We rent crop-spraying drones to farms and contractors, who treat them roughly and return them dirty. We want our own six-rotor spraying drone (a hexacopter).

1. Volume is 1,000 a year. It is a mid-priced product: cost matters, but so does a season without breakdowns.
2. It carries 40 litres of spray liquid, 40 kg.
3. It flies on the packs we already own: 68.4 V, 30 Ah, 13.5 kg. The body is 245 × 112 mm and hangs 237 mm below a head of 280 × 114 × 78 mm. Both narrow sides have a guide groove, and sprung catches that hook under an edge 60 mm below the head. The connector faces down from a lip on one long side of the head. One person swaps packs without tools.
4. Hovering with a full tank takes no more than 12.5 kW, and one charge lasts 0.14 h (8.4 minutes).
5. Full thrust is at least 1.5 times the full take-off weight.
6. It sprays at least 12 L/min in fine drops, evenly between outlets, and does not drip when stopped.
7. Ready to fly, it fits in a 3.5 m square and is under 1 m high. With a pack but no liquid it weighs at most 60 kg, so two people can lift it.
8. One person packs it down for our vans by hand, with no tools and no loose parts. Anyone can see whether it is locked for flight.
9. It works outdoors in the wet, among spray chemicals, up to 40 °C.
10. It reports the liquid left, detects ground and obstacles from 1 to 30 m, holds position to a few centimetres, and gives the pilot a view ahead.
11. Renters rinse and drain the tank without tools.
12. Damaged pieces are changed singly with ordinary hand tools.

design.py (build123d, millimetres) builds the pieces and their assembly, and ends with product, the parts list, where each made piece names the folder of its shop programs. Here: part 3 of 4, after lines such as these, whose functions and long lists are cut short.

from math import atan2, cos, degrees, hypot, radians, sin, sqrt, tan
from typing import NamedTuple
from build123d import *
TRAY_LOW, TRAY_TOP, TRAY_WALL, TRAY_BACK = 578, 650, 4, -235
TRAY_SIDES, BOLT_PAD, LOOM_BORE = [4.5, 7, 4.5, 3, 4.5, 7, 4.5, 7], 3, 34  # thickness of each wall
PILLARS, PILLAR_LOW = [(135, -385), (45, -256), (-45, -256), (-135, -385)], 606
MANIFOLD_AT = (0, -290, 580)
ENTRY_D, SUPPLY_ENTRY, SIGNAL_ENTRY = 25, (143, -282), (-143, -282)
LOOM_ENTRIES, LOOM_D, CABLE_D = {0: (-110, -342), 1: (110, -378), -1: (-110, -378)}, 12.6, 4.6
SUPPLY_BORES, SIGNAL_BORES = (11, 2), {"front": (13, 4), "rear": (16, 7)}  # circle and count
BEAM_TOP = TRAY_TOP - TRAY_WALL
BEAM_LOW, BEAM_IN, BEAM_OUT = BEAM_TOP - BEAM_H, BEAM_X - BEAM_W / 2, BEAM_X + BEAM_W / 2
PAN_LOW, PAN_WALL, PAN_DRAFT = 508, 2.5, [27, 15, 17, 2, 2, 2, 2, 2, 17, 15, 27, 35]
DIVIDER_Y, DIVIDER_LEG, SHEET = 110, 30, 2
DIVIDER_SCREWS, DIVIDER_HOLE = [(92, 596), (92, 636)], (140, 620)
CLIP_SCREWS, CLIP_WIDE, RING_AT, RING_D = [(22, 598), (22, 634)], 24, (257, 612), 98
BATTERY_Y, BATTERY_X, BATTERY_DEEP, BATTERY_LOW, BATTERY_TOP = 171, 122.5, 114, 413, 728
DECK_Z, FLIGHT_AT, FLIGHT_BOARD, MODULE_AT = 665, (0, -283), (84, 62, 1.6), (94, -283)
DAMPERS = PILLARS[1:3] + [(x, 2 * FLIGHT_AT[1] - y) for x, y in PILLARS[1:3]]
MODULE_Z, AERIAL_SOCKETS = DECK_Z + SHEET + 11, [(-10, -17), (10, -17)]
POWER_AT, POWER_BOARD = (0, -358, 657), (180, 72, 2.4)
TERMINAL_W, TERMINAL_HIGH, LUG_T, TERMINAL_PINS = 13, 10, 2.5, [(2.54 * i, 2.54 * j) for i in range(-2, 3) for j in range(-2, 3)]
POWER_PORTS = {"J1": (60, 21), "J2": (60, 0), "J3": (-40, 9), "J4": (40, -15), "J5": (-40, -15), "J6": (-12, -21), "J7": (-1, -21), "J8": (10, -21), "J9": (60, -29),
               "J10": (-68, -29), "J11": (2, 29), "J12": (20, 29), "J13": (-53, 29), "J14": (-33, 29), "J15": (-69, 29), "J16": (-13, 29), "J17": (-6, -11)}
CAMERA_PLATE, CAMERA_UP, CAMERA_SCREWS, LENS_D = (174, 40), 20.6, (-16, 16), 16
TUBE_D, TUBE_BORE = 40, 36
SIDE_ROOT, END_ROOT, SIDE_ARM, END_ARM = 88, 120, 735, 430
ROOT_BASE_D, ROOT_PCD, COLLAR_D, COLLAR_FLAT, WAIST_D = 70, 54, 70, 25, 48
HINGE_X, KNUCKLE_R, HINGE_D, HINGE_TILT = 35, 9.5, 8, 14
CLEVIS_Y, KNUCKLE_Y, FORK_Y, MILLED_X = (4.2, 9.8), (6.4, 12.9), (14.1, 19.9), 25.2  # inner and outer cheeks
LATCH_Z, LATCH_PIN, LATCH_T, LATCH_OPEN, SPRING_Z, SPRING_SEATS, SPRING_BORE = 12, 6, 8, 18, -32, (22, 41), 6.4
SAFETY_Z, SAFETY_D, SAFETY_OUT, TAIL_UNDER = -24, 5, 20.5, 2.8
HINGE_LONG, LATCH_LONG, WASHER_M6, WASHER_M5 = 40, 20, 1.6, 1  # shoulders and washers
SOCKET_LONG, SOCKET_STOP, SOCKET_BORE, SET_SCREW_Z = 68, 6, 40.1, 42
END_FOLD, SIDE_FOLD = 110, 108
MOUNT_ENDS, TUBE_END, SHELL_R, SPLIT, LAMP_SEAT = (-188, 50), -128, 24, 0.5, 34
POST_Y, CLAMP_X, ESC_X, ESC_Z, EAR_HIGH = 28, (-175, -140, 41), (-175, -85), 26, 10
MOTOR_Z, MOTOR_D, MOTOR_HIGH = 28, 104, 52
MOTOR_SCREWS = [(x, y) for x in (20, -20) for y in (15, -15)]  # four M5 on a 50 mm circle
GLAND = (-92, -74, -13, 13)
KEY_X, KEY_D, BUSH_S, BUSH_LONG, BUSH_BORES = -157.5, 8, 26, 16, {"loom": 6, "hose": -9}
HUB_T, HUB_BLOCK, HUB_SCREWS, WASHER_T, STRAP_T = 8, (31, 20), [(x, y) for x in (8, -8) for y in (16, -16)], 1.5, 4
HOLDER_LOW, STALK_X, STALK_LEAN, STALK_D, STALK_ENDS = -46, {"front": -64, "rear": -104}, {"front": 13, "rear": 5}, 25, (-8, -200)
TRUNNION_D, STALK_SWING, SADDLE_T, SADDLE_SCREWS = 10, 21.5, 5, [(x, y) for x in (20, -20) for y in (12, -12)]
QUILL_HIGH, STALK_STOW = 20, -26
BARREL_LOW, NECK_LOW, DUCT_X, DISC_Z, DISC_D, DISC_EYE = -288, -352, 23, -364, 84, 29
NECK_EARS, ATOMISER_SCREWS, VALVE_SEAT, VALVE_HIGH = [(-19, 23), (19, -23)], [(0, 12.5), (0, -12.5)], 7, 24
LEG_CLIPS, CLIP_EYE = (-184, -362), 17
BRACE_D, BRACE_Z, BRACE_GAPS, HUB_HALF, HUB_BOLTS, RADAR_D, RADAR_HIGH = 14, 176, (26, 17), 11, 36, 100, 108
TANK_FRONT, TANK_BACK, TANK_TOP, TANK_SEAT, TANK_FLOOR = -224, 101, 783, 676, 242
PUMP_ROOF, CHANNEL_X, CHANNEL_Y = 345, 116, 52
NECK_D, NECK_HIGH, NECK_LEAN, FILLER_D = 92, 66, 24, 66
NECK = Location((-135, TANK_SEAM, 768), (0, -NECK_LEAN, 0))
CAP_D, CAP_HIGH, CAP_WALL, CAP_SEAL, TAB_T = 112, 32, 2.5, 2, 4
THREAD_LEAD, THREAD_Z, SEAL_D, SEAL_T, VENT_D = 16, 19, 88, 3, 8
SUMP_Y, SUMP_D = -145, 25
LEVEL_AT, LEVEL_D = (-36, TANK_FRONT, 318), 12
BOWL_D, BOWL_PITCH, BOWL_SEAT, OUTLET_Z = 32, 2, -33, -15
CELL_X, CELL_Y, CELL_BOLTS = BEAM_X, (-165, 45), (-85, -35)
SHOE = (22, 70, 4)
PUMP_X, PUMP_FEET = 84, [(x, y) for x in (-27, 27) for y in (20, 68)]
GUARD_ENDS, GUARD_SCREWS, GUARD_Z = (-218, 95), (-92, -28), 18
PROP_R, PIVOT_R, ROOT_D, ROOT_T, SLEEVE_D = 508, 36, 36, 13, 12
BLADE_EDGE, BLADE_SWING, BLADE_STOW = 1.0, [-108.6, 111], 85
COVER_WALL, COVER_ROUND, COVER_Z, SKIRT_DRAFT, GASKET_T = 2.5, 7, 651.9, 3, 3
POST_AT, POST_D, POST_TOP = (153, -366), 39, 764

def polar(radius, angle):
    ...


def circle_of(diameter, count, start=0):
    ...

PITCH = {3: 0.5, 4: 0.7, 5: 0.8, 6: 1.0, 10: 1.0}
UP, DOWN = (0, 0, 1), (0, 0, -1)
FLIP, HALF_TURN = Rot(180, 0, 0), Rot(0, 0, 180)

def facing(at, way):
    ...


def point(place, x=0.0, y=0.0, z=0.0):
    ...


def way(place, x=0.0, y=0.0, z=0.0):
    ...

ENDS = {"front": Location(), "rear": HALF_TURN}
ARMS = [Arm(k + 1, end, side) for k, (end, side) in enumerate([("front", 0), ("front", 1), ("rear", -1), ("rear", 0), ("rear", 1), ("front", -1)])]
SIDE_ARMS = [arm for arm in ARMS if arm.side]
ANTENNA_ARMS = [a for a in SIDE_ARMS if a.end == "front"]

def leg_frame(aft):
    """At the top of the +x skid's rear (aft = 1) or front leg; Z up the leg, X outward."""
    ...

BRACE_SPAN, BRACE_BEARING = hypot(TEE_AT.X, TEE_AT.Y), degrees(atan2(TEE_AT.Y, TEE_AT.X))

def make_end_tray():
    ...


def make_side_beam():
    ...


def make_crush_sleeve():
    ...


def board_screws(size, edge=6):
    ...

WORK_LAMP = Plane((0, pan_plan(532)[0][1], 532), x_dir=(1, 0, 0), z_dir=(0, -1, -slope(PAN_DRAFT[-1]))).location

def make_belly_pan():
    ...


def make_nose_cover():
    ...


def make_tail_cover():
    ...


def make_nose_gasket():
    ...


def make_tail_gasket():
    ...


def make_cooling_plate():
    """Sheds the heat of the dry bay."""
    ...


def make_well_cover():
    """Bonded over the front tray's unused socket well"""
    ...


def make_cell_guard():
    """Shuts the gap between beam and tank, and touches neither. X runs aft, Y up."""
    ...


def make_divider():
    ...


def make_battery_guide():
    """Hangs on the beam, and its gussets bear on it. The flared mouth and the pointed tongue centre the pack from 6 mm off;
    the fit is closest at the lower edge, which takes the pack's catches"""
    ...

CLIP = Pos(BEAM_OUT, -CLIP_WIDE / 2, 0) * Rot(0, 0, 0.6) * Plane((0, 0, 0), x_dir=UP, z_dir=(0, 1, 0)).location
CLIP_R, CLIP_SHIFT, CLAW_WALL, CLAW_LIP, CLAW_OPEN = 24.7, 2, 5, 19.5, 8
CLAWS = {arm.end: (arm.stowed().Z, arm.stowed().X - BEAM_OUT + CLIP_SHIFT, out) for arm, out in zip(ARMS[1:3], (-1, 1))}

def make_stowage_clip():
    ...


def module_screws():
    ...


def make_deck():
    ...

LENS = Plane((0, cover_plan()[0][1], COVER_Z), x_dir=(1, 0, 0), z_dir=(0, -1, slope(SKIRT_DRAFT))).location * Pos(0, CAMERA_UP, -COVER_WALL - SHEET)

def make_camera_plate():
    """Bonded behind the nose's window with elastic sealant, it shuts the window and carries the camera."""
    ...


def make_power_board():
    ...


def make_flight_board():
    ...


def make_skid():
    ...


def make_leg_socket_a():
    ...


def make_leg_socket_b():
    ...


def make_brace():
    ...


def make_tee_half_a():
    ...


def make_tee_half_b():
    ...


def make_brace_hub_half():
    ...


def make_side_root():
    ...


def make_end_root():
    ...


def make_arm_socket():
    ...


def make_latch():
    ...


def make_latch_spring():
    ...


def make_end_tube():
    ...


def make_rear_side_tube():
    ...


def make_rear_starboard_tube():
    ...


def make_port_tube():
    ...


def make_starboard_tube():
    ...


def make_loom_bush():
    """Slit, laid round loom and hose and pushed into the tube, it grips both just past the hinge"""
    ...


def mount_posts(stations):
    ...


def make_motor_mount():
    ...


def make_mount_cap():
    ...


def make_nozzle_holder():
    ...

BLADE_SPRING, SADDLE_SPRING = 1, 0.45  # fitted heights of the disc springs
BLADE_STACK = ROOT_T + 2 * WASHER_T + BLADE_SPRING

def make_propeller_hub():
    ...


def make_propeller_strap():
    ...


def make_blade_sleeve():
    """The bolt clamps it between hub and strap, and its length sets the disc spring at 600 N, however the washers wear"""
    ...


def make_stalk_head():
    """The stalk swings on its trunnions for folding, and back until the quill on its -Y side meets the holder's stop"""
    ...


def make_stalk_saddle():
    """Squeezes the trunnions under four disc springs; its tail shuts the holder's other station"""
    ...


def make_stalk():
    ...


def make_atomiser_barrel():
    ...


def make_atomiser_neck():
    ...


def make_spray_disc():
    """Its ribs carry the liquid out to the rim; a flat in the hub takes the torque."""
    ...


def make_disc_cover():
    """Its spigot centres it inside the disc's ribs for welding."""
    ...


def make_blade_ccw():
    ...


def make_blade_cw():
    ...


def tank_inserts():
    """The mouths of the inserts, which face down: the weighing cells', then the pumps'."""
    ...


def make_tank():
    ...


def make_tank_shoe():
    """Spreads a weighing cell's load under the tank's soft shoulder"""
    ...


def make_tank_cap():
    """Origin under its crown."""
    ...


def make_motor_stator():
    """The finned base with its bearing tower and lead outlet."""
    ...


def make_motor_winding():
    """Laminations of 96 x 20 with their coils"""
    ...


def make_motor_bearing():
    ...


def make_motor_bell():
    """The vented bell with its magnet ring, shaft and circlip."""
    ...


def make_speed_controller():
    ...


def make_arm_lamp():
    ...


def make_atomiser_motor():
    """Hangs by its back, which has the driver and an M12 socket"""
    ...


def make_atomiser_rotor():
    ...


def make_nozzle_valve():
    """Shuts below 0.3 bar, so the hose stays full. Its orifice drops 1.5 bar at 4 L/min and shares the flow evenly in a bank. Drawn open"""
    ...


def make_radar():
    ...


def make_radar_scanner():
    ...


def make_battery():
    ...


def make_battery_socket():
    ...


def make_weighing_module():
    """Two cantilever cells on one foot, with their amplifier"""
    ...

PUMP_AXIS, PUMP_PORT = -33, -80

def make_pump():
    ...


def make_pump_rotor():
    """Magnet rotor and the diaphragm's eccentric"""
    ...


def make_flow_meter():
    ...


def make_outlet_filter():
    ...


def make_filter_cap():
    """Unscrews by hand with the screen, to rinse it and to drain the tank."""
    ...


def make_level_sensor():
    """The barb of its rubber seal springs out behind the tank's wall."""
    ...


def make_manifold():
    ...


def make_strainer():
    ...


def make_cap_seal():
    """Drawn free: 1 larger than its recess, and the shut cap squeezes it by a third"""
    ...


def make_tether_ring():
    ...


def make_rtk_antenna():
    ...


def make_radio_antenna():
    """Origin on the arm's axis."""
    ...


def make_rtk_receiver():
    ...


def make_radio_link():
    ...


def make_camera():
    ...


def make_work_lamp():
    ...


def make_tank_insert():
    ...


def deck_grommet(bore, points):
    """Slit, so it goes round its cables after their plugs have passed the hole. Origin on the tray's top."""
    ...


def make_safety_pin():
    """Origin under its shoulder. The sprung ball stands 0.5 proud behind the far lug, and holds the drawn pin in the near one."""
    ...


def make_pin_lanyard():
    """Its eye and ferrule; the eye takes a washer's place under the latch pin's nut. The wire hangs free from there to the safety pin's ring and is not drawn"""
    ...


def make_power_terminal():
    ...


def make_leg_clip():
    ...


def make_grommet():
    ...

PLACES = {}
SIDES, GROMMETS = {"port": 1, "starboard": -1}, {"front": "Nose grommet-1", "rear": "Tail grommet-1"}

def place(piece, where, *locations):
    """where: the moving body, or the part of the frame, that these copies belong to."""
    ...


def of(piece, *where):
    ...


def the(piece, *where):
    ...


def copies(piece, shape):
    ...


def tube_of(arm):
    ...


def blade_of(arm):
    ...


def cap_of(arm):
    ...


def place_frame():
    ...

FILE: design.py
def place_avionics():
    deck = DECK_Z + SHEET
    place("Deck damper", "frame", *(Pos(x, y, TRAY_TOP) for x, y in DAMPERS))
    place("Deck", "frame", Pos(0, 0, DECK_Z))
    place("Screw M4x8", "deck", *(Pos(x, y, deck) for x, y in DAMPERS))
    place("Radio link", "frame", Pos(*MODULE_AT, deck))
    place("RTK receiver", "frame", Pos(-MODULE_AT[0], MODULE_AT[1], deck))
    place("Screw M4x8", "modules", *(Pos(x, y, DECK_Z) * FLIP for x, y in module_screws()))
    place("Flight board", "frame", Pos(*FLIGHT_AT, deck + 6))
    for x, y in board_screws(FLIGHT_BOARD, 4.5):
        place("Board standoff", "frame", Pos(FLIGHT_AT) * Pos(x, y, DECK_Z))
        place("Flight board screw", "frame", Pos(FLIGHT_AT) * Pos(x, y, deck + 6 + FLIGHT_BOARD[2]))
    place("Camera plate", "frame", LENS)
    place("Camera", "frame", LENS)
    place("Screw M4x8", "camera", *(LENS * Pos(x, 0, SHEET) for x in CAMERA_SCREWS))
    place("Work lamp", "frame", WORK_LAMP)
    place("Screw M4x8", "lamp", *(WORK_LAMP * Pos(x, 0, -PAN_WALL) * FLIP for x in (-55, 55)))
    for side in (1, -1):
        place("RTK antenna", "frame", Pos(side * POST_AT[0], POST_AT[1], POST_TOP))
        place("Antenna nut", "frame", Pos(side * POST_AT[0], POST_AT[1], POST_TOP - COVER_WALL) * FLIP)
    place("Battery socket", "frame", HALF_TURN)
    place("Pan screw", "socket", *(HALF_TURN * Pos(x, y, TRAY_TOP + 3) for x, y in PILLARS[1:3]))
    place("Battery", "frame", Pos(0, BATTERY_Y, 0))


CAP = NECK * Pos(0, 0, NECK_HIGH + CAP_SEAL)


def place_tank():
    place("Tank", "frame", Location())
    place("Tank insert", "frame", *(Pos(at) for at in tank_inserts()))
    place("Strainer", "frame", NECK * Pos(0, 0, NECK_HIGH))
    place("Cap seal", "cap", NECK * Pos(0, 0, NECK_HIGH))
    place("Tank cap", "cap", CAP)
    place("Vent valve", "cap", CAP)
    place("Tether ring", "cap", CAP * Pos(0, -CAP_D / 2 - 21.8, CAP_WALL - CAP_HIGH + TAB_T / 2) * Rot(0, 90, 0))
    place("Outlet filter", "frame", Pos(0, SUMP_Y, TANK_FLOOR))
    place("Filter cap", "filter cap", Pos(0, SUMP_Y, TANK_FLOOR + BOWL_SEAT))
    place("Level sensor", "frame", Pos(0, 3, 0) * Plane(LEVEL_AT, x_dir=(1, 0, 0), z_dir=(0, -1, 0)).location)
    for name, side in SIDES.items():
        pump = Pos(side * PUMP_X, 0, PUMP_ROOF)
        place("Weighing module", name, Pos(side * CELL_X, 0, BEAM_TOP))
        place("Cell guard", name, Pos(side * (CELL_X + 12 + SHEET / 2), 0, BEAM_TOP) * Plane.YZ.location)
        place("Screw M4x8", "guard", *(facing((side * (CELL_X + 12 + SHEET), y, BEAM_TOP + GUARD_Z), (side, 0, 0)) for y in GUARD_SCREWS))
        place("Tank shoe", name, *(Pos(side * CELL_X, y, TANK_SEAT - SHOE[2]) for y in CELL_Y))
        place("Cell screw", name, *(Pos(side * CELL_X, y, BEAM_TOP + 7) * FLIP for y in CELL_Y))
        place("Beam bolt", "tank", *(Pos(side * CELL_X, y, BEAM_LOW) * FLIP for y in CELL_BOLTS))
        place("Pump", name, pump)
        place("Pump rotor", f"{name} pump", pump)
        place("Pump screw", name, *(pump * Pos(x, y, -4) * FLIP for x, y in PUMP_FEET))
        place("Flow meter", name, pump * Plane((0, 14, PUMP_PORT), x_dir=(0, 0, -side), z_dir=(0, 1, 0)).location)


def place_arm(arm):
    n, hinge, mount = arm.number, arm.hinge, arm.mount
    root, body, rotor = f"root {n}", f"arm {n}", f"rotor {n}"
    across = lambda x, y, z, toward=1: hinge * facing((x, y, z), (0, toward, 0))
    place("Side root" if arm.side else "End root", root, hinge)
    place("Root bolt", root, *(arm.root_base * Pos(x, y, -TRAY_SIDES[1]) * FLIP for x, y in circle_of(ROOT_PCD, 4, 45)))
    pivot = across(HINGE_X, FORK_Y[1] - HINGE_LONG, 0)
    place("Hinge bolt", root, pivot)
    place("Washer M6", root, pivot * FLIP)
    place("Lock nut M6", root, pivot * FLIP * Pos(0, 0, WASHER_M6))
    for where, z in ((root, -LATCH_Z), (body, LATCH_Z)):
        pivot = across(-HINGE_X, CLEVIS_Y[1] - LATCH_LONG, z)
        place("Latch pin", where, pivot)
        if where == root:
            place("Pin lanyard", root, hinge * Pos(-HINGE_X, CLEVIS_Y[1] - LATCH_LONG, z) * Rot(90, 0, 0))
        else:
            place("Washer M5", where, pivot * FLIP)
        place("Lock nut M5", where, pivot * FLIP * Pos(0, 0, WASHER_M5))
    place("Latch spring", root, hinge * facing((-SPRING_SEATS[0], 0, SPRING_Z), (-1, 0, 0)))
    place("Latch", f"latch {n}", hinge * Pos(-HINGE_X, 0, -LATCH_Z) * Rot(90, 0, 0))
    upper = 1 if way(hinge, y=1).Z > -0.1 else -1
    place("Safety pin", f"safety pin {n}", across(-HINGE_X, upper * CLEVIS_Y[1], SAFETY_Z, upper))
    place("Loom grommet", root, arm.tray * Pos(*LOOM_ENTRIES[arm.side], TRAY_TOP))
    place("Loom bush", body, arm.bush)
    place("Arm socket", body, hinge)
    place("Hinge bush", body, *(across(HINGE_X, side * KNUCKLE_Y[1], 0, side) for side in (1, -1)))
    place("Tube pin", body, *(across(0, side * (TUBE_BORE / 2 + 6), SET_SCREW_Z, side) for side in (1, -1)))
    place(tube_of(arm), body, hinge)
    place("Motor mount", body, mount)
    place(cap_of(arm), body, mount * FLIP)
    place("Clamp screw", body, *(mount * Pos(x, y, -EAR_HIGH) * FLIP for x, y in mount_posts(CLAMP_X)))
    place("Arm lamp", body, mount * facing((LAMP_SEAT, 0, 0), (1, 0, 0)))
    place("Speed controller", body, mount)
    place("Controller screw", body, *(mount * Pos(x, y, ESC_Z + 4) for x, y in mount_posts(ESC_X)))
    place("Motor stator", body, arm.motor)
    place("Motor winding", body, arm.motor)
    place("Motor bearing", body, *(arm.motor * Pos(0, 0, z) for z in (4, 38)))
    place("Motor screw", body, *(mount * Pos(x, y, MOTOR_Z - 5) * FLIP for x, y in MOTOR_SCREWS))
    place("Motor bell", rotor, arm.motor)
    place("Propeller hub", rotor, arm.hub)
    place("Hub screw", rotor, *(arm.hub * Pos(x, y, HUB_T - 4) for x, y in HUB_SCREWS))
    place("Propeller strap", rotor, arm.hub * Pos(0, 0, HUB_T + BLADE_STACK))
    for pivot, letter in zip(arm.pivots, "ab"):
        place("Blade sleeve", rotor, pivot)
        place("Friction washer", rotor, pivot, pivot * Pos(0, 0, WASHER_T + ROOT_T))
        place("Blade spring", rotor, pivot * Pos(0, 0, BLADE_STACK - BLADE_SPRING))
        place("Washer M6", rotor, pivot * Pos(0, 0, BLADE_STACK + STRAP_T))
        place("Blade bolt", rotor, pivot * Pos(0, 0, BLADE_STACK + STRAP_T + WASHER_M6))
        place(blade_of(arm), f"blade {n}{letter}", pivot * Pos(0, 0, WASHER_T + ROOT_T / 2))
    if arm in ANTENNA_ARMS:
        place("Radio antenna", body, arm.antenna)


def place_nozzle(arm):
    holder, body, disc, atomiser = f"arm {arm.number}", f"stalk {arm.number}", f"disc {arm.number}", arm.atomiser
    flange = atomiser * Pos(0, 0, BARREL_LOW)
    place("Stalk head", body, arm.head)
    for piece in ("Stalk", "Atomiser barrel", "Atomiser neck"):
        place(piece, body, atomiser)
    place("Stalk saddle", holder, arm.saddle)
    place("Saddle spring", holder, *(arm.saddle * Pos(x, y, SADDLE_T) for x, y in SADDLE_SCREWS))
    place("Saddle screw", holder, *(arm.saddle * Pos(x, y, SADDLE_T + SADDLE_SPRING) for x, y in SADDLE_SCREWS))
    place("Neck screw", body, *(flange * Pos(x, y, -3) * FLIP for x, y in NECK_EARS))
    place("Nozzle valve", body, flange * Pos(DUCT_X, 0, VALVE_SEAT))
    place("Atomiser motor", body, flange)
    place("Atomiser screw", body, *(flange * Pos(x, y) for x, y in ATOMISER_SCREWS))
    place("Atomiser shaft", disc, flange)
    place("Spray disc", disc, atomiser * Pos(0, 0, DISC_Z))
    place("Disc cover", disc, atomiser * Pos(0, 0, DISC_Z + 5.4))
    place("Lock nut M5", disc, atomiser * Pos(0, 0, DISC_Z) * FLIP)


place_frame()
place_avionics()
place_tank()
for each in ARMS:
    place_arm(each)
for each in SIDE_ARMS:
    place_nozzle(each)


# ---------------------------------------------------------------- order of assembly
def put(names, toward=UP, travel=40):
    return {"put": [names] if isinstance(names, str) else names, "from": Vector(toward), "travel": travel}


def group(name, first, *steps):
    return {"group": name, "steps": [{"put": [first]}, *steps]}


def axially(piece, *where, travel=40, back=1):
    """Each copy goes in along its own axis; those that come the same way share a step."""
    steps = {}
    for k, (tag, location) in enumerate(PLACES[piece]):
        if not where or tag in where:
            toward = way(location, z=back)
            steps.setdefault(tuple(round(v, 3) for v in toward), put([], toward, travel))["put"].append(f"{piece}-{k + 1}")
    return list(steps.values())


def frame_steps():
    steps = [{"put": of("Side beam")}, put(of("Crush sleeve"), DOWN, 70),
             group("divider", "Divider-1", *axially("Grommet")), put("@divider", UP, 70), *axially("Sheet screw", "port divider", "starboard divider")]
    for end in ENDS:
        roots = [step for arm in ARMS if arm.end == end for piece in ("Side root" if arm.side else "End root", "Root bolt") for step in axially(piece, f"root {arm.number}", travel=20)]
        steps += [group(f"{end} tray", the("End tray", end), *roots, put(of("Hose manifold", end), DOWN, 60), *axially("Manifold screw", end)), put(f"@{end} tray", UP, 90),
                  group(f"{end} power board", the("Power board", end), *axially("Power terminal", end)), put(f"@{end} power board"), *axially("Power board screw", end)]
    steps.append(put(of("Battery guide"), UP, 70))
    for name in SIDES:
        fittings = [step for piece in ("Leg socket A", "Leg socket B", "Leg bolt", "Lock nut M5") for step in axially(piece, name, travel=60)]
        steps += [group(f"{name} skid", the("Skid", name), *axially("Leg clip", name, travel=400), *fittings), put(f"@{name} skid", DOWN, 40)]
    steps += [step for piece in ("Large washer", "Tray bolt", "Frame bolt", "Beam bolt", "Lock nut M6") for step in axially(piece, *SIDES, travel=90 if "bolt" in piece else 20)]
    for name, side in SIDES.items():
        steps += [put(of("Stowage clip", name), (side, 0, 0)), *axially("Sheet screw", f"{name} clip")]
    steps += [group("cross", the("Brace hub half", "lower"), put(of("Brace")), put(of("Brace hub half", "upper")), put(["Radar-1", "Radar aerial-1"], DOWN), *axially("Radar screw")),
              put("@cross", DOWN, 60), *axially("Tee half A"), *axially("Tee half B"), *axially("Tee screw")]
    return steps + [put("Well cover-1"), put("Battery socket-1"), *axially("Pan screw", "socket"), put(of("Supply grommet")), *axially("Terminal screw")]


def pan_steps():
    """The pans go on when all looms and hoses are laid."""
    return [group("front pan", the("Belly pan", "front"), *axially("Work lamp"), *axially("Screw M4x8", "lamp", travel=20)),
            *({"put": [pan], "path": [(0, 0, -55), (0, aft * 800, 0)]} for pan, aft in (("@front pan", -1), (the("Belly pan", "rear"), 1))), *axially("Pan screw", *ENDS, travel=110)]


def arm_steps(arm):
    n = arm.number
    root, body, out, up = f"root {n}", f"arm {n}", way(arm.hinge, z=1), way(arm.mount, z=1)
    motor = of("Motor stator", body) + of("Motor winding", body) + of("Motor bearing", body) + of("Motor bell", f"rotor {n}")
    antenna = axially("Radio antenna", body, back=-1)
    pinned = lambda where: [*axially("Latch pin", where), *axially("Washer M5", where, travel=12), *axially("Pin lanyard", where, travel=12), *axially("Lock nut M5", where, travel=12)]
    return [group(f"power unit {n}", the("Motor mount", body), put(motor, up), *axially("Motor screw", body), put(of("Speed controller", body), up), *axially("Controller screw", body)),
            group(body, the("Arm socket", body), *axially("Hinge bush", body), *pinned(body), put(of(tube_of(arm), body), out, 70), *axially("Tube pin", body), *antenna,
                  put(f"@power unit {n}", up), *axially("Arm lamp", body), *axially("Loom bush", body, travel=60, back=-1)),
            put(f"@{body}", out), *axially("Hinge bolt", root, travel=60), *axially("Washer M6", root, travel=15), *axially("Lock nut M6", root, travel=15),
            *axially("Latch spring", root), put(of("Latch", f"latch {n}"), way(arm.hinge, -1, 0, 0.13)), *pinned(root),
            *axially("Safety pin", f"safety pin {n}"), put(of("Loom grommet", root))]


def nozzle_steps(arm):
    n, body, disc, up = arm.number, f"stalk {arm.number}", f"disc {arm.number}", way(arm.stalk, z=1)
    return [{"put": of("Stalk head", body), "path": [way(arm.saddle, z=1) * 2, up * -40]}, put(of("Stalk saddle", f"arm {n}"), -up),
            *axially("Saddle spring", f"arm {n}", travel=15), *axially("Saddle screw", f"arm {n}", travel=15), put(of("Stalk", body), -up), put(of("Atomiser barrel", body), -up),
            group(f"disc {n}", the("Spray disc", disc), put(of("Disc cover", disc), up)),
            group(f"atomiser {n}", the("Atomiser neck", body), put(of("Atomiser motor", body) + of("Atomiser shaft", disc), -up, 100), *axially("Atomiser screw", body),
                  *axially("Nozzle valve", body), put(f"@disc {n}", -up), *axially("Lock nut M5", disc)),
            put(f"@atomiser {n}", -up), *({"put": [screw], "path": [up * -20, way(arm.atomiser, *ear) * 30, way(arm.mount, x=1) * 300]} for screw, ear in zip(of("Neck screw", body), NECK_EARS))]


def tank_steps():
    return [group("tank", "Tank-1", put(of("Tank insert"), DOWN, 20), put("Outlet filter-1", DOWN), put("Filter cap-1", DOWN), *axially("Level sensor"),
                  put(of("Tank shoe"), DOWN), put(of("Weighing module"), DOWN), *axially("Cell screw"),
                  *(put(of("Cell guard", name), (side, 0, 0)) for name, side in SIDES.items()), *axially("Screw M4x8", "guard"),
                  *(put(of("Pump", name) + of("Pump rotor", f"{name} pump"), DOWN, 120) for name in SIDES), *axially("Pump screw"), *axially("Flow meter")),
            put("@tank", UP, 500), *axially("Beam bolt", "tank", travel=80), *axially("Strainer", travel=60),
            group("cap", "Tank cap-1", *axially("Cap seal", back=-1), *axially("Vent valve"), {"put": ["Tether ring-1"], "in_place": "opened"}), put("@cap", way(NECK, z=1)) | {"lead": THREAD_LEAD, "at": CAP.position}]


def avionics_steps():
    return [put(of("Deck damper")),
            group("deck", "Deck-1", put(of("Board standoff"), DOWN), put(["RTK receiver-1", "Radio link-1"]), *axially("Screw M4x8", "modules")),
            put("@deck"), *axially("Screw M4x8", "deck"), put("Flight board-1"), put(of("Flight board screw")), *pan_steps(), put(list(GROMMETS.values())),
            put(["Nose gasket-1", "Tail gasket-1"], UP, 70),
            group("nose cover", "Nose cover-1", *axially("Camera plate", back=-1), *axially("Camera", back=-1), *axially("Screw M4x8", "camera"),
                  put(of("Cooling plate", "front")), put(of("RTK antenna")), *axially("Antenna nut", travel=120)), put("@nose cover", UP, 60),
            group("tail cover", "Tail cover-1", put(of("Cooling plate", "rear"))), put("@tail cover", UP, 70), *axially("Cover screw", travel=15)]


def propeller_steps(arm):
    n, rotor, up = arm.number, f"rotor {arm.number}", way(arm.mount, z=1)
    washers = of("Friction washer", rotor)
    return [put(names, up) for names in (of("Propeller hub", rotor), of("Hub screw", rotor), of("Blade sleeve", rotor), washers[::2], of(blade_of(arm), f"blade {n}a", f"blade {n}b"),
                                         washers[1::2], of("Blade spring", rotor), of("Propeller strap", rotor), of("Washer M6", rotor), of("Blade bolt", rotor))]


def order():
    steps = frame_steps() + [step for arm in ARMS for step in arm_steps(arm)]
    steps += [step for arm in ARMS for piece in (cap_of(arm), "Clamp screw") for step in axially(piece, f"arm {arm.number}")]
    steps += [step for arm in SIDE_ARMS for step in nozzle_steps(arm)] + tank_steps() + avionics_steps()
    return steps + [step for arm in ARMS for step in propeller_steps(arm)] + [put("Battery-1", UP, 330)]


# ---------------------------------------------------------------- what holds and what moves
def joins():
    # The outlet is spin-welded, the disc covers are welded by ultrasound, and retaining compound keeps the crush sleeves in the beams.
    found = [[copy, "Divider-1", "snap"] for copy in of("Grommet")]
    found += [[copy, the("Side beam", name), "glue"] for name in SIDES for copy in of("Crush sleeve", name)] + [[copy, the("Skid", "port"), "clamp"] for copy in of("Leg clip")]
    for end, grommet in GROMMETS.items():
        looms = [the("Loom grommet", f"root {arm.number}") for arm in ARMS if arm.end == end]
        found += [[copy, the("End tray", end), "snap"] for copy in (*looms, the("Supply grommet", end), grommet)]
        found += [[copy, the("Power board", end), "solder"] for copy in of("Power terminal", end)]
    found += [["Outlet filter-1", "Tank-1", "weld"], ["Level sensor-1", "Tank-1", "snap"], ["Strainer-1", "Tank-1", "rests"],
              ["Cap seal-1", "Tank cap-1", "press"], ["Vent valve-1", "Tank cap-1", "snap"], ["Tether ring-1", "Tank cap-1", "linked"]]
    found += [["Camera plate-1", "Nose cover-1", "glue"], ["Well cover-1", the("End tray", "front"), "glue"]]
    found += [[copy, "Deck-1", "press"] for copy in of("Board standoff")]
    found += [["Battery-1", guide, "snap"] for guide in of("Battery guide")]  # it slides out upward once its handle has drawn the catches in
    found += [[plate, cover, "glue"] for end, cover in zip(ENDS, ("Nose cover-1", "Tail cover-1")) for plate in of("Cooling plate", end)]
    for name in SIDES:
        for corner in (f"{name} 1", f"{name} -1"):
            found += [[the(half, corner), gripped, "clamp"] for half in ("Tee half A", "Tee half B") for gripped in (the("Skid", name), the("Brace", corner))]
            found += [[half, the("Brace", corner), "clamp"] for half in of("Brace hub half")]
    for arm in ARMS:
        body = f"arm {arm.number}"
        socket, arm_tube = the("Arm socket", body), the(tube_of(arm), body)
        found += [[arm_tube, socket, "glue"], [the("Loom bush", body), arm_tube, "press"]]
        found += [[copy, socket, "press"] for copy in of("Hinge bush", body)]
        found += [[the(half, body), gripped, "clamp"] for half in ("Motor mount", cap_of(arm)) for gripped in (arm_tube, the("Arm lamp", body))]
        found += [[antenna, arm_tube, "glue"] for antenna in of("Radio antenna", body)]
        if arm.side:
            found += [[the(end, f"stalk {arm.number}"), the("Stalk", f"stalk {arm.number}"), "glue"] for end in ("Stalk head", "Atomiser barrel")]
            found.append([the("Disc cover", f"disc {arm.number}"), the("Spray disc", f"disc {arm.number}"), "weld"])
    return found


def before_folding(arm):
    """The safety pin is drawn and the latch pressed; a side arm's blades are laid back along it, its claw gives way, and its stalk is swung clear of the braces or of the other arm.
    The front arm folds first, and the rear one over it."""
    n = arm.number
    first = {f"safety pin {n}": SAFETY_OUT, f"latch {n}": LATCH_OPEN}
    if arm.side:
        first |= {f"blade {n}a": BLADE_STOW, f"blade {n}b": -BLADE_STOW, f"rotor {n}": arm.side * 25, f"claw {n}": CLAW_OPEN, f"stalk {n}": STALK_STOW}
    return first

def motion():
    joints, stops, springs, drives, limbs = [], [], [], [], []

    def hinge(name, on, moves, at, axis, **words):
        joints.append({"name": name, "type": "hinge", "on": on, "moves": moves, "at": at, "axis": axis, **words})

    for arm in ARMS:
        n, frame = arm.number, arm.hinge
        body, rotor, latch, stalk, disc = (f"{word} {n}" for word in ("arm", "rotor", "latch", "stalk", "disc"))
        root, socket, hook = the("Side root" if arm.side else "End root", f"root {n}"), the("Arm socket", body), the("Latch", latch)
        safety, seat = PLACES["Safety pin"][n - 1]
        joints.append({"name": safety, "type": "slide", "on": "frame", "moves": safety, "at": seat.position, "axis": way(seat, z=1), "range": [0, SAFETY_OUT + 8], "comes_out": True})
        stops.append({"joint": safety, "at": 0, "between": [the("Safety pin", safety), root]})
        hinge(latch, "frame", latch, point(frame, -HINGE_X, 0, -LATCH_Z), way(frame, y=-1), range=[0, LATCH_OPEN], after={safety: SAFETY_OUT})
        springs.append({"copy": the("Latch spring", f"root {n}"), "from": ["frame", point(frame, -SPRING_SEATS[0], 0, SPRING_Z)], "to": [latch, point(frame, -SPRING_SEATS[1], 0, SPRING_Z)]})
        stops += [{"joint": latch, "at": angle, "between": [hook, root]} for angle in (0, LATCH_OPEN)]
        fold, rest = END_FOLD, [socket, root]
        if arm.side:
            fold, rest = SIDE_FOLD, [the(tube_of(arm), body), the("Stowage clip", "port" if frame.position.X > 0 else "starboard")]
            x, y, out = CLAWS[arm.end]
            box, clip = [(x + out * 23 - 9, y - 28, -1), (x + out * 23 + 9, y + 32, CLIP_WIDE + 1)], CLIP if frame.position.X > 0 else HALF_TURN * CLIP
            limbs.append({"name": f"claw {n}", "of": rest[1], "box": box, "at": point(clip, x + out * 14, y - 23, 0), "axis": way(clip, z=-out), "range": [0, CLAW_OPEN]})
        # The latch holds the arm spread; folded, a side arm sits in its claw and an end arm hangs plumb
        hinge(f"fold {n}", "frame", body, point(frame, HINGE_X), way(frame, y=1), range=[0, fold], after=before_folding(arm), holds_by=[hook, the("Latch pin", body)])
        stops += [{"joint": f"fold {n}", "at": 0, "between": [socket, root]}, {"joint": f"fold {n}", "at": fold, "between": rest}]
        hinge(rotor, body, rotor, arm.hub.position, way(arm.hub, z=1))
        drives.append({"joint": rotor, "by": [the("Motor stator", body), the("Motor bell", rotor)], "rated": 7, "peak": 13, "speed": 3300 * 6})
        swing = BLADE_SWING if arm.ccw else [-angle for angle in reversed(BLADE_SWING)]
        for pivot, letter, washer in zip(arm.pivots, "ab", of("Friction washer", rotor)[1::2]):
            name = f"blade {n}{letter}"
            hinge(name, rotor, name, pivot.position, way(pivot, z=1), range=swing, holds_by=[washer, the(blade_of(arm), name)])
            stops += [{"joint": name, "at": angle, "between": [the(blade_of(arm), name), the("Propeller hub", rotor)]} for angle in swing]
        if arm.side:
            head, saddle = the("Stalk head", stalk), the("Stalk saddle", body)
            away = -STALK_SWING - STALK_LEAN[arm.end]
            hinge(stalk, body, stalk, arm.stalk.position, way(arm.stalk, x=arm.side), range=[away, 0], holds_by=[saddle, head])
            stops += [{"joint": stalk, "at": away, "between": [the("Stalk", stalk), saddle]}, {"joint": stalk, "at": 0, "between": [head, the("Nozzle holder", body)]}]
            hinge(disc, stalk, disc, point(arm.stalk, z=DISC_Z), way(arm.stalk, z=1))
            drives.append({"joint": disc, "by": [the("Atomiser motor", stalk), the("Atomiser shaft", disc)], "rated": 0.14, "peak": 0.28, "speed": 10000 * 6})
    hinge("radar scan", "frame", "radar aerial", (0, 0, BRACE_Z - 30), UP)
    drives.append({"joint": "radar scan", "by": ["Radar-1", "Radar aerial-1"], "rated": 0.02, "peak": 0.05, "speed": 900 * 6})
    for name, side in SIDES.items():
        hinge(f"{name} pump", "frame", f"{name} pump", (side * PUMP_X, 40, PUMP_ROOF + PUMP_AXIS), (0, 1, 0))
        drives.append({"joint": f"{name} pump", "by": [the("Pump", name), the("Pump rotor", f"{name} pump")], "rated": 0.25, "peak": 0.5, "speed": 3000 * 6})
    joints.append({"name": "filler cap", "type": "screw", "on": "frame", "moves": "cap", "at": CAP.position, "axis": way(CAP, z=1), "pitch": THREAD_LEAD, "range": [0, 360], "comes_out": True})
    joints.append({"name": "filter cap", "type": "screw", "on": "frame", "moves": "filter cap", "at": (0, SUMP_Y, TANK_FLOOR + BOWL_SEAT), "axis": DOWN, "pitch": BOWL_PITCH,
                   "range": [0, 1620], "comes_out": True})
    bodies = {"frame": of("Side beam")} | {joint["moves"]: [copy for piece in PLACES for copy in of(piece, joint["moves"])] for joint in joints}
    return {"bodies": bodies, "joints": joints, "stops": stops, "springs": springs, "drives": drives, "limbs": limbs}


def flows():
    """From the tank to each port of its outlet, and through each nozzle's valve and duct; the hoses, pumps, meters and manifolds between are not listed"""
    outlets = [(Vector(0, SUMP_Y, TANK_FLOOR + 40), Vector(side * 34, SUMP_Y, TANK_FLOOR + OUTLET_Z), 7) for side in (1, -1)]
    ducts = [(point(arm.atomiser, DUCT_X, 0, BARREL_LOW + VALVE_HIGH), point(arm.atomiser, DUCT_X, 0, NECK_LOW - 2), 2) for arm in SIDE_ARMS]
    return [{"of": "water", "bar": 0.05, "in": inlet, "out": outlet, "bore": bore} for inlet, outlet, bore in outlets + ducts]


def show():
    pins = {f"safety pin {arm.number}": SAFETY_OUT for arm in ARMS[:3]}
    stow = {joint: to for arm in ARMS[:3] for joint, to in before_folding(arm).items() if joint not in pins}
    stages = [(pins, 0.2), (stow, 0.5), ({"fold 1": END_FOLD, "fold 2": SIDE_FOLD}, 0.7), ({"fold 3": SIDE_FOLD}, 0.7)]
    stages += [(dict.fromkeys(move, 0), seconds) for move, seconds in reversed(stages)]
    work = {f"rotor {arm.number}": 1440 if arm.ccw else -1440 for arm in ARMS} | {f"disc {arm.number}": 2160 for arm in SIDE_ARMS}
    work |= {"radar scan": 720, "port pump": 1440, "starboard pump": 1440}
    return [{"move": move, "seconds": seconds} for move, seconds in stages] + [{"move": work, "seconds": 4, "steady": True}]


# ---------------------------------------------------------------- wiring and hoses
# Rails
#   VBAT 68.4 V: pack (its own switch, fuse and protection), socket, 25 mm2 to the 250 A terminals of each power board.
#   A hover draws 185 A at take-off and half that with the tank empty; the amps listed are those of take-off. Full throttle draws 440 A for seconds.
#   VAUX 68.4 V, a 4 A fuse each: J9 to J12 of each power board.
#   +12V 1 A: each power board's converter, on J13 and J14; the front one feeds only the flight board.   +5V and +3V3: made on the flight board.
# Drives and sensors
#   Rotors 1 to 6, 31 A each: speed controller on the arm; "Arm n" from J3 to J8, "Motor n" to the phases, "Lamp n" to the lamp.
#   Each rotor has a throttle line of its own from the flight board's J4 or J5, by way of its power board's J17.
#   Spray gear, radar, lamp and pack share a CAN bus at 125 kbit/s, which the two power boards end; the aircraft flies on without it.
#   Discs, 2.4 A: driver in the motor; in "Arm n" from J9 or J10.   Pumps, 1.6 A: driver in the pump; rear J11 and J12.
#   Flow meters and level sensor: inputs of the pumps.   Weighing modules: rear J13 and J14.
#   Radar: front J12.   Work lamp: front J11.   Flight board: front J13; radio and RTK receiver on its J2 and J3; camera on the radio.
#   The pack's button cuts every rail; the remote's stop disarms the speed controllers.
# Hoses are polyether PU tube of 12, 10 and 8 mm outside, in push-in fittings whose collets are not drawn
CAN = [("CANH", "white", 0.05), ("CANL", "blue", 0.05)]
SIGNAL = [("GND", "black", 0.05), *CAN]
SENSOR = [("+5V", "red", 0.02), ("GND", "black", 0.02), ("PULSE", "yellow", 0.01)]
THROTTLES = [[(f"PWM{k}", colour, 0.01), ("RETURN", "black", 0.01)] for k, colour in enumerate(("white", "yellow", "green"), 1)]
FORWARD, AFT, SLEEVES = (0, -1, 0), (0, 1, 0), "numbered sleeves"
TIES_Y, HOSE_TIES_Y = (40, -106, -150), (-17, -130)  # clear of the weighing module and the stowage clip


def supplied(net, amps, data=CAN):
    return [(net, "red", amps), ("GND", "black", amps), *data]


def on(copy, at, out, by="lead", **words):
    return {"on": copy, "by": by, "at": Vector(at), "out": Vector(out), **words}


def port(end, ref, **words):
    return {"board": the("Power board", end), "ref": ref, "keyed": SLEEVES, **words}


def tie(copy, at, along):
    return {"tie": copy, "at": Vector(at), "along": Vector(along)}


def beam_ties(name, stations, shift, z, d):
    """Along the beam's inner face, with the free lengths between them."""
    route = []
    for last, y in zip(stations[:1] + stations, stations):
        route += [abs(y - last) + 0.5, tie(the("Side beam", name), (SIDES[name] * (BEAM_IN - d / 2 - 0.3), y + shift, z), AFT)]
    return route[1:]


def tank_tape(side, y, d):
    """In the channel at the tank's rear corner."""
    return {"by": "tape", "on": "Tank-1", "at": (side * (CHANNEL_X + d / 2 + 0.3), y, 480), "along": UP}


def deck_hold(grommet, end, entry, bore=(0, 0)):
    return {"by": grommet, "at": point(ENDS[end] * Pos(entry), *bore, TRAY_TOP - TRAY_WALL / 2), "along": UP, "after": grommet}


def signal_hold(end, k):
    return deck_hold(GROMMETS[end], end, SIGNAL_ENTRY, circle_of(*SIGNAL_BORES[end])[k])


def dry_run(end, k, long):
    """From a plug on the power board to bore k of the signal grommet."""
    return [long, point(ENDS[end], -125, -318, 695), signal_hold(end, k)]


def line(name, after, start, route, end, **conductors):
    """A harness of one run; route: free lengths, points and holds in turn."""
    holds = {f"h{k}": item for k, item in enumerate(route) if isinstance(item, dict)}
    run = [f"h{k}" if isinstance(item, dict) else item for k, item in enumerate(route)]
    return {"name": name, "after": after, "ends": {"a": start, "b": end}, "holds": holds, "runs": [["a", *run, "b"]], **conductors}


def cable(kind, d, cores=(), start="a", end="b", skip=0):
    """skip: pins that come before these at the far end."""
    listed = [[net, str(k), str(k + skip), colour, amps] for k, (net, colour, amps) in enumerate(cores, 1)]
    return {"cables": [{"kind": kind, "d": d, "from": start, "to": end, **({"cores": listed} if cores else {})}]}


def wires(*nets):
    return {"wires": [[net, f"a.{k}", f"b.{k}", size, amps] for k, (net, size, amps) in enumerate(nets, 1)]}


def bus_cable(net, amps, **ends):
    return cable("4x0.34 twisted-pair flex cable", CABLE_D, supplied(net, amps), **ends)


def throttle_cable(prefix):
    """prefix: what the flight board puts before these three nets' names."""
    cores = [(f"{'GND' if net == 'RETURN' else prefix + net}>{net}", colour, amps) for pair in THROTTLES for net, colour, amps in pair]
    return cable("6x0.14 twisted-pair flex cable", CABLE_D, cores)


SIGNAL_CABLE, SENSOR_CABLE, COAX = cable("3x0.34 twisted flex cable", CABLE_D, SIGNAL), cable("3x0.14 cable", 2.8, SENSOR), cable("coax", 1.8)


def aerial_socket(module, side, k):
    return on(module, Vector(side * MODULE_AT[0], MODULE_AT[1], DECK_Z + SHEET + 25) + AERIAL_SOCKETS[k], UP, "SMA", keyed=SLEEVES, after="Flight board-1")


def behind_deck(side):
    """The way of an aerial's lead across the nose to that side."""
    return [(side * x, y, z) for x, y, z in ((-60, -268, 720), (0, -255, 700), (100, -255, 702), (165, -285, 700))]


def gland(arm, face, y, z, **words):
    return on(the("Speed controller", f"arm {arm.number}"), point(arm.mount, GLAND[face], y, z), way(arm.mount, x=2 * face - 1), row=way(arm.mount, y=1), **words)


def bush_hold(arm, bore):
    bush = the("Loom bush", f"arm {arm.number}")
    return {"by": bush, "at": point(arm.bush, BUSH_BORES[bore], 0, BUSH_LONG / 2), "along": way(arm.bush, z=1), "after": bush}


def root_way(arm, bore):
    return [point(arm.frame, -(SIDE_ROOT if arm.side else END_ROOT) - s, 0, BUSH_BORES[bore]) for s in (20, -20)]


def stalk_way(arm, x):
    return [point(arm.mount, TUBE_END - 20, -arm.side * x, -8), point(arm.atomiser, x, 0, 0), point(arm.atomiser, x, 0, STALK_ENDS[1])]


def arm_loom(arm):
    """In a wrap-round braid where it moves, between its grommet in the deck and the bush in the tube; the fold draws 60 mm out of the loop in the lower bay."""
    n, side, end, k = arm.number, arm.side, arm.end, arm.side % 3
    grommet = the("Loom grommet", f"root {n}")
    bay = lambda x, y, z: point(arm.tray, (side or 1) * x, y, z)
    loop = [315, bay(110, -380, 600), bay(135, -376, 580)] if side else [395, bay(-105, -340, 575), bay(-55, -335, 545), bay(-8, -365, 585)]
    ends = {"power": port(end, f"J{3 + k}", by="XT90", out=UP, after=grommet), "throttle": port(end, f"J{6 + k}", after=grommet),
            "controller": gland(arm, 0, 0, 10, pins={str(pole): point(arm.mount, GLAND[0], y, 10) for pole, y in enumerate((-7.5, -0.5, 6.5, 9), 1)})}
    runs = [["power", 125, "deck"], ["throttle", (160, 175, 185)[k], bay(70 if side else -60, -362, 705), "deck"],
            {"via": ["deck", *loop, *root_way(arm, "loom"), "bush"], "cover": "braid"}, ["bush", 630 if side else 315, "controller"]]
    cables = [cable("2x0.14 twisted flex cable", 2.8, THROTTLES[k], "throttle", "controller", 2)]
    if side:
        ends |= {"spray": port(end, f"J{8 + k}", after=grommet),
                 "atomiser": on(the("Atomiser motor", f"stalk {n}"), point(arm.stalk, z=BARREL_LOW + 10), way(arm.stalk, z=1), "M12 4", fitted_in_place=True)}
        runs += [["spray", 95, "deck"], ["bush", {"front": 930, "rear": 888}[end], *stalk_way(arm, -5), "atomiser"]]
        cables.append(bus_cable(f"VAUX{k}", 2.4, start="spray", end="atomiser"))
    if arm in ANTENNA_ARMS:
        ends |= {"radio": aerial_socket("Radio link-1", 1, side > 0), "aerial": on(the("Radio antenna", f"arm {n}"), point(arm.antenna, -5, 0, -15), way(arm.mount, x=-1))}
        runs += [["radio", *([150, (95, -350, 718)] if side > 0 else [455, *behind_deck(-1), (-145, -370, 690)]), "deck"], ["bush", 365, "aerial"]]
        cables.append(cable("coax", 1.8, start="radio", end="aerial"))
    return {"name": f"Arm {n}", "after": f"@power unit {n}", "ends": ends, "holds": {"deck": deck_hold(grommet, end, LOOM_ENTRIES[side]), "bush": bush_hold(arm, "loom")}, "runs": runs,
            "wires": [[net, f"power.{pole}", f"controller.{pole}", f"AWG8 silicone {colour}", 31] for pole, net, colour in ((1, "GND", "black"), (2, "VBAT", "red"))],
            "cables": [each["cables"][0] for each in cables]}


def arm_lines(arm):
    n, mount, body = arm.number, arm.mount, f"arm {arm.number}"
    inboard, across = way(mount, x=-1), way(mount, y=1)
    found = [arm_loom(arm),
             line(f"Motor {n}", f"@power unit {n}", gland(arm, 1, 0, 13, pitch=5), [61], on(the("Motor stator", body), point(mount, -14, 0, 13), inboard, "solder", row=across, pitch=5),
                  **wires(*((phase, f"AWG10 silicone {colour}", 43) for phase, colour in zip("UVW", ("yellow", "blue", "orange"))))),
             line(f"Lamp {n}", the("Arm lamp", body), gland(arm, 1, 0, 3), [110], on(the("Arm lamp", body), point(mount, LAMP_SEAT), inboard, "JST PH 2", row=across),
                  **wires(("LAMP", "AWG26 red", 0.1), ("GND", "AWG26 black", 0.1)))]
    if arm.side:
        bay = lambda x, y, z: point(arm.tray, arm.side * x, y, z)
        route = [400, bay(40, -355, 555), bay(100, -335, 560), *root_way(arm, "hose"), bush_hold(arm, "hose"), {"front": 950, "rear": 905}[arm.end], *stalk_way(arm, 3)]
        found.append(line(f"Nozzle hose {n}", f"@power unit {n}",
                          on(the("Hose manifold", arm.end), bay(14, MANIFOLD_AT[1] - 22, MANIFOLD_AT[2] - 13), way(arm.tray, y=-1), "fitting", after=f"@{body}"), route,
                          on(the("Nozzle valve", f"stalk {n}"), point(arm.atomiser, DUCT_X, 0, BARREL_LOW + VALVE_SEAT + VALVE_HIGH), way(arm.stalk, z=1), "fitting", after=the("Nozzle valve", f"stalk {n}")),
                          **cable("black PU hose", 8)))
    return found


def supply_lines():
    """The ring ends are SC25-6 tube lugs."""
    found = []
    socket = lambda x: on("Battery socket-1", (x, 254, TRAY_TOP - 8), DOWN)
    for k, (ref, net, colour, tail) in enumerate((("J1", "VBAT", "red", 117), ("J2", "GND", "black", 140))):
        heavy, z = wires((net, f"25 mm2 silicone {colour}", 93)), DIVIDER_HOLE[1] + 5 - 10 * k
        lug = lambda end: on(of("Power terminal", end)[k], point(ENDS[end] * Pos(POWER_AT), *POWER_PORTS[ref], POWER_BOARD[2] + TERMINAL_HIGH), way(ENDS[end], x=1), "ring M6", row=UP, mm2=25)
        entry = lambda end: deck_hold(the("Supply grommet", end), end, SUPPLY_ENTRY, circle_of(*SUPPLY_BORES)[1 - k])
        forward = [415 + 10 * k, (60, 272 + 10 * k, 590 - 10 * k), (120, 272, z - 25), (152, 225, z - 12), (DIVIDER_HOLE[0] + 4, DIVIDER_Y, z),
                   *beam_ties("port", TIES_Y, -5 * k, 631 - 16 * k, 9), 160, (152, TRAY_BACK, z - 12), entry("front"), tail]
        found += [line(f"Front {net}", "Battery socket-1", socket(24 - 11 * k), forward, lug("front"), **heavy),
                  line(f"Rear {net}", "Battery socket-1", socket(11 * k - 24), [185 + 35 * k, (-80, 272, 590 - 10 * k), entry("rear"), tail], lug("rear"), **heavy)]
    trunk = lambda k: [160 - 5 * k, (-152, TRAY_BACK, 612 - 6 * k), *beam_ties("starboard", [y - 5 * k for y in TIES_Y[::-1]], 0, 625 - 8 * k, CABLE_D),
                       630 - 20 * k, (-144, DIVIDER_Y, 625 - 8 * k), (-148, 240, 615 - 6 * k), (-70, 268, 560), (70, 268, 560), *dry_run("rear", 3 + k, (150, 230)[k])[::-1]]
    flight = lambda ref: {"board": "Flight board-1", "ref": ref, "keyed": SLEEVES, "after": "Flight board-1"}
    return found + [line("Pack data", "Battery socket-1", port("rear", "J16"), [*dry_run("rear", 0, 205), 190, (70, 280, 600)], socket(0), **SIGNAL_CABLE),
                    line("CAN trunk", "Battery socket-1", port("front", "J15"), dry_run("front", 2, 150) + trunk(0), port("rear", "J15"), **SIGNAL_CABLE),
                    line("Front throttles", "Flight board-1", flight("J4"), [100], port("front", "J17"), **throttle_cable("")),
                    line("Rear throttles", "Battery socket-1", flight("J5"), [230, (-60, -275, 712), signal_hold("front", 1), *trunk(1)], port("rear", "J17"), **throttle_cable("REAR_"))]


def tank_lines():
    found = []
    for k, (name, side) in enumerate(SIDES.items()):
        at = lambda x, y, z: Vector(side * x, y, z)
        pump, meter, title, port_z = the("Pump", name), the("Flow meter", name), name.title(), PUMP_ROOF + PUMP_PORT
        end = "front" if side > 0 else "rear"
        onward = {"front": [200, at(150, 55, 585), *beam_ties(name, HOSE_TIES_Y, 0, 597, 10), 255, at(152, -235, 587), at(100, -285, 570)],
                  "rear": [380, at(148, 125, 570), at(155, 230, 588), at(100, 285, 570)]}[end]
        across = [(70, 268, 548), (-70, 268, 548)] * k
        found += [line(f"{title} suction hose", "@tank", on("Outlet filter-1", at(36, SUMP_Y, TANK_FLOOR + OUTLET_Z), at(1, 0, 0), "fitting"), [142],
                       on(pump, at(PUMP_X, -44, port_z), FORWARD, "fitting"), **cable("black PU hose", 12)),
                  line(f"{title} pressure hose", "@tank", on(meter, at(PUMP_X, 60, port_z), AFT, "fitting"), [275, at(105, 108, 330), tank_tape(side, 72, 10), *onward],
                       on(the("Hose manifold", end), point(ENDS[end] * Pos(MANIFOLD_AT), 40, 0, -13), at(1, 0, 0), "fitting"), **cable("black PU hose", 10)),
                  line(f"{title} pump", "@tank", port("rear", f"J{11 + k}"),
                       [*dry_run("rear", 1 + 5 * k, 235), (305, 610)[k], *across, at(142, 230, 590), at(135, 115, 565), tank_tape(side, 84, CABLE_D), 200, at(100, 112, 360)],
                       on(pump, at(PUMP_X, 84, PUMP_ROOF + PUMP_AXIS + 10), AFT), **bus_cable(f"VAUX{3 + k}", 1.6)),
                  line(f"{title} flow meter", "@tank", on(meter, at(PUMP_X - 19, 32, port_z + 9), UP), [30], on(pump, at(PUMP_X - 22, 10, port_z + 27), AFT, "JST GH 3", row=UP), **SENSOR_CABLE),
                  line(f"{title} weighing module", "@tank", port("rear", f"J{13 + k}"),
                       [*dry_run("rear", 2 + 3 * k, (180, 215)[k]), (310, 640)[k], *across, at(142, 235, 603), at(DIVIDER_HOLE[0] - 6, DIVIDER_Y, DIVIDER_HOLE[1]), at(158, 90, 655)],
                       on(the("Weighing module", name), at(CELL_X, CELL_Y[1] + 12, BEAM_TOP + 15), AFT), **bus_cable("+12V", 0.05))]
    level = [305, (-55, -215, 255), (-95, -160, 270), (-130, -60, 295)]
    return found + [line("Level sensor", "@tank", on("Level sensor-1", Vector(LEVEL_AT) - (0, 2, 16), DOWN), level,
                         on(the("Pump", "starboard"), (-PUMP_X - 31, -12, PUMP_ROOF + PUMP_AXIS), (-1, 0, 0), "JST GH 3", row=AFT), **SENSOR_CABLE)]


def avionics_lines():
    leg, brace = leg_frame(-1), Vector(*polar(1, -BRACE_BEARING))
    brace_ties = [tie(the("Brace", "port -1"), brace * s + (0, 0, BRACE_Z + (BRACE_D + CABLE_D) / 2 + 0.3), brace) for s in (320, 225, 130)]
    clips = [{"by": clip, "at": point(leg, -CLIP_EYE, 0, z), "along": way(leg, z=1)} for clip, z in zip(of("Leg clip"), LEG_CLIPS)]
    radar = [*dry_run("front", 0, 245), 550, (-60, -270, 590), (100, -262, 590), (144, -225, 585), (160, -218, 530)] + [item for pair in zip(clips + brace_ties, (180, 100, 96, 96, 150)) for item in pair]
    found = [line("Radar", "Battery socket-1", port("front", "J12"), radar, on("Radar-1", (0, 0, BRACE_Z - HUB_HALF + 24), UP), **bus_cable("VAUX4", 0.2)),
             line("Work lamp", "@front pan", port("front", "J11", fitted_in_place=True), [*dry_run("front", 3, 225), 305, (-110, -285, 545), (-20, -330, 525)],
                  on("Work lamp-1", point(WORK_LAMP, z=-5), way(WORK_LAMP, z=-1)), **bus_cable("VAUX3", 0.2)),
             line("Flight board", "Flight board-1", port("front", "J13"), [60], {"board": "Flight board-1", "ref": "J1"}, **wires(*((net, f"AWG24 {colour}", amps) for net, colour, amps in supplied("+12V", 0.6))))]
    for ref, module, side, link in (("J2", "Radio link", 1, "RADIO"), ("J3", "RTK receiver", -1, "RTK")):
        serial = supplied("VMOD", 0.35, [(f"{link}_TX", "green", 0.01), (f"{link}_RX", "yellow", 0.01)])
        found += [line(module, "Flight board-1", {"board": "Flight board-1", "ref": ref, "keyed": SLEEVES}, [30], on(f"{module}-1", (side * (MODULE_AT[0] - 32), MODULE_AT[1] + 8, MODULE_Z), (-side, 0, 0), "JST GH 4", row=AFT),
                       **wires(*((net, f"AWG28 {colour}", amps) for net, colour, amps in serial))),
                  line(f"RTK aerial {side % 3}", "Flight board-1", aerial_socket("RTK receiver-1", -1, side > 0), [*([455, *behind_deck(1)] if side > 0 else [140, (-120, -325, 705)]), (side * 150, -360, 692)],
                       on(f"RTK antenna-{side % 3}", (side * POST_AT[0], POST_AT[1], POST_TOP - 11), DOWN, "SMA"), **COAX)]
    video = supplied("+5V", 0.2, [("VIDEO+", "white", 0.01), ("VIDEO-", "green", 0.01)])
    return found + [line("Camera", "Flight board-1", on("Camera-1", point(LENS, 10, 8, -20), way(LENS, z=-1), "JST GH 4", row=(1, 0, 0), keyed=SLEEVES), [125, (25, -345, 700)],
                         on("Radio link-1", (MODULE_AT[0] - 32, MODULE_AT[1] - 17, MODULE_Z + 4), (-1, 0, 0), "JST GH 4", row=AFT, keyed=SLEEVES), **cable("4x0.08 twisted-pair cable", 2.6, video))]


def harnesses():
    return supply_lines() + [harness for arm in ARMS for harness in arm_lines(arm)] + tank_lines() + avionics_lines()


# ---------------------------------------------------------------- bill of materials
DIE_CAST, WROUGHT, SHEET_METAL, NYLON, CARBON = "aluminium A380", "aluminium 6061-T6", "aluminium 5052-H32", "PA6-GF30", "carbon fibre"
BLACK, BLACK_COAT, ANODISED = "#1c1d1f plastic", "#1c1d1f paint", "#1c1d1f anodised"
MOTOR = "brushless outrunner motor 9620, 75 KV, 18S, 2.3 kW"
ATOMISER = "sealed brushless atomiser motor 35 x 55 mm, 80 V 180 W, with CAN driver"
FILTER = "spin-weld tank outlet with screw-off 50 mesh filter and two 12 mm push-in ports, FKM seals"
PUMP = "diaphragm pump 8 L/min, 4 bar bypass, with brushless motor 80 V 110 W and CAN driver"
RADAR = "360 degree rotating radar, 1 to 30 m, 36 to 80 V 12 W, with brushless motor"


def made(folder, material, finish, **words):
    return {"folder": folder, "material": material, "finish": finish, **words}


def unit(name, grams, finish, **words):
    return {"bought": name, "grams": grams, "finish": finish, **words}


def standard(name):
    """Screws that go into tapped metal get medium thread lock, or a nylon patch where they touch plastics."""
    return {"bought": name, "finish": "stainless steel"}


def thread(d, pitch, start, end, male=False):
    return {"male": male, "d": d, "pitch": pitch, "from": start, "to": end}


def tappings(d, points, z0, z1):
    return [thread(d, PITCH[d], (x, y, z0), (x, y, z1)) for x, y in points]


if __name__ == "__main__":
    assembly = Compound(children=[
        *copies("End tray", make_end_tray()),  # End tray
        *copies("Side root", make_side_root()),  # Side root
        *copies("End root", make_end_root()),  # End root
        *copies("Arm socket", make_arm_socket()),  # Arm socket
        *copies("Motor mount", make_motor_mount()),  # Motor mount
        *copies("Mount cap", make_mount_cap()),  # Mount cap
        *copies("Nozzle holder", make_nozzle_holder()),  # Nozzle holder
        *copies("Leg socket A", make_leg_socket_a()),  # Leg socket A
        *copies("Leg socket B", make_leg_socket_b()),  # Leg socket B
        *copies("Side beam", make_side_beam()),  # Side beam
        *copies("Brace", make_brace()),  # Brace
        *copies("Stalk", make_stalk()),  # Stalk
        *copies("Propeller hub", make_propeller_hub()),  # Propeller hub
        *copies("Propeller strap", make_propeller_strap()),  # Propeller strap
        *copies("Tank shoe", make_tank_shoe()),  # Tank shoe
        *copies("Crush sleeve", make_crush_sleeve()),  # Crush sleeve
        *copies("Skid", make_skid()),  # Skid
        *copies("Divider", make_divider()),  # Divider
        *copies("Deck", make_deck()),  # Deck
        *copies("Camera plate", make_camera_plate()),  # Camera plate
        *copies("Cooling plate", make_cooling_plate()),  # Cooling plate
        *copies("Well cover", make_well_cover()),  # Well cover
        *copies("Cell guard", make_cell_guard()),  # Cell guard
        *copies("Belly pan", make_belly_pan()),  # Belly pan
        *copies("Battery guide", make_battery_guide()),  # Battery guide
        *copies("Tee half A", make_tee_half_a()),  # Tee half A
        *copies("Tee half B", make_tee_half_b()),  # Tee half B
        *copies("Brace hub half", make_brace_hub_half()),  # Brace hub half
        *copies("Stalk head", make_stalk_head()),  # Stalk head
        *copies("Stalk saddle", make_stalk_saddle()),  # Stalk saddle
        *copies("Atomiser barrel", make_atomiser_barrel()),  # Atomiser barrel
        *copies("Atomiser neck", make_atomiser_neck()),  # Atomiser neck
        *copies("Stowage clip", make_stowage_clip()),  # Stowage clip
        *copies("Propeller blade CCW", make_blade_ccw()),  # Propeller blade CCW
        *copies("Propeller blade CW", make_blade_cw()),  # Propeller blade CW
        *copies("Nose cover", make_nose_cover()),  # Nose cover
        *copies("Tail cover", make_tail_cover()),  # Tail cover
        *copies("Nose gasket", make_nose_gasket()),  # Nose gasket
        *copies("Tail gasket", make_tail_gasket()),  # Tail gasket
        *copies("Loom bush", make_loom_bush()),  # Loom bush
        *copies("Spray disc", make_spray_disc()),  # Spray disc
        *copies("Disc cover", make_disc_cover()),  # Disc cover
        *copies("Tank", make_tank()),  # Tank
        *copies("Tank cap", make_tank_cap()),  # Tank cap
        *copies("Latch", make_latch()),  # Latch
        *copies("Latch spring", make_latch_spring()),  # Latch spring
        *copies("Blade sleeve", make_blade_sleeve()),  # Blade sleeve
        *copies("Power board", make_power_board()),  # Power board
        *copies("Flight board", make_flight_board()),  # Flight board
        *copies("End tube", make_end_tube()),  # End tube
        *copies("Rear side tube", make_rear_side_tube()),  # Rear side tube
        *copies("Rear starboard tube", make_rear_starboard_tube()),  # Rear starboard tube
        *copies("Port tube", make_port_tube()),  # Port tube
        *copies("Starboard tube", make_starboard_tube()),  # Starboard tube
        *copies("Motor stator", make_motor_stator()),  # Motor stator
        *copies("Motor winding", make_motor_winding()),  # Motor winding
        *copies("Motor bearing", make_motor_bearing()),  # Motor bearing
        *copies("Motor bell", make_motor_bell()),  # Motor bell
        *copies("Speed controller", make_speed_controller()),  # Speed controller
        *copies("Arm lamp", make_arm_lamp()),  # Arm lamp
        *copies("Atomiser motor", make_atomiser_motor()),  # Atomiser motor
        *copies("Atomiser shaft", make_atomiser_rotor()),  # Atomiser shaft
        *copies("Radar", make_radar()),  # Radar
        *copies("Radar aerial", make_radar_scanner()),  # Radar aerial
        *copies("Battery", make_battery()),  # Battery
        *copies("Battery socket", make_battery_socket()),  # Battery socket
        *copies("Weighing module", make_weighing_module()),  # Weighing module
        *copies("Pump", make_pump()),  # Pump
        *copies("Pump rotor", make_pump_rotor()),  # Pump rotor
        *copies("Flow meter", make_flow_meter()),  # Flow meter
        *copies("Outlet filter", make_outlet_filter()),  # Outlet filter
        *copies("Filter cap", make_filter_cap()),  # Filter cap
        *copies("Level sensor", make_level_sensor()),  # Level sensor
        *copies("Hose manifold", make_manifold()),  # Hose manifold
        *copies("Nozzle valve", make_nozzle_valve()),  # Nozzle valve
        *copies("Strainer", make_strainer()),  # Strainer
        *copies("Cap seal", make_cap_seal()),  # Cap seal
        *copies("Tether ring", make_tether_ring()),  # Tether ring
        *copies("RTK antenna", make_rtk_antenna()),  # RTK antenna
        *copies("Radio antenna", make_radio_antenna()),  # Radio antenna
        *copies("RTK receiver", make_rtk_receiver()),  # RTK receiver
        *copies("Radio link", make_radio_link()),  # Radio link
        *copies("Camera", make_camera()),  # Camera
        *copies("Work lamp", make_work_lamp()),  # Work lamp
        *copies("Tank insert", make_tank_insert()),  # Tank insert
        *copies("Grommet", make_grommet()),  # Grommet
        *copies("Loom grommet", deck_grommet(LOOM_D, [(0, 0)])),  # Loom grommet
        *copies("Supply grommet", deck_grommet(8.8, circle_of(*SUPPLY_BORES))),  # Supply grommet
        *copies("Nose grommet", deck_grommet(CABLE_D, circle_of(*SIGNAL_BORES["front"]))),  # Nose grommet
        *copies("Tail grommet", deck_grommet(CABLE_D, circle_of(*SIGNAL_BORES["rear"]))),  # Tail grommet
        *copies("Leg clip", make_leg_clip()),  # Leg clip
        *copies("Power terminal", make_power_terminal()),  # Power terminal
        *copies("Safety pin", make_safety_pin()),  # Safety pin
        *copies("Pin lanyard", make_pin_lanyard()),  # Pin lanyard
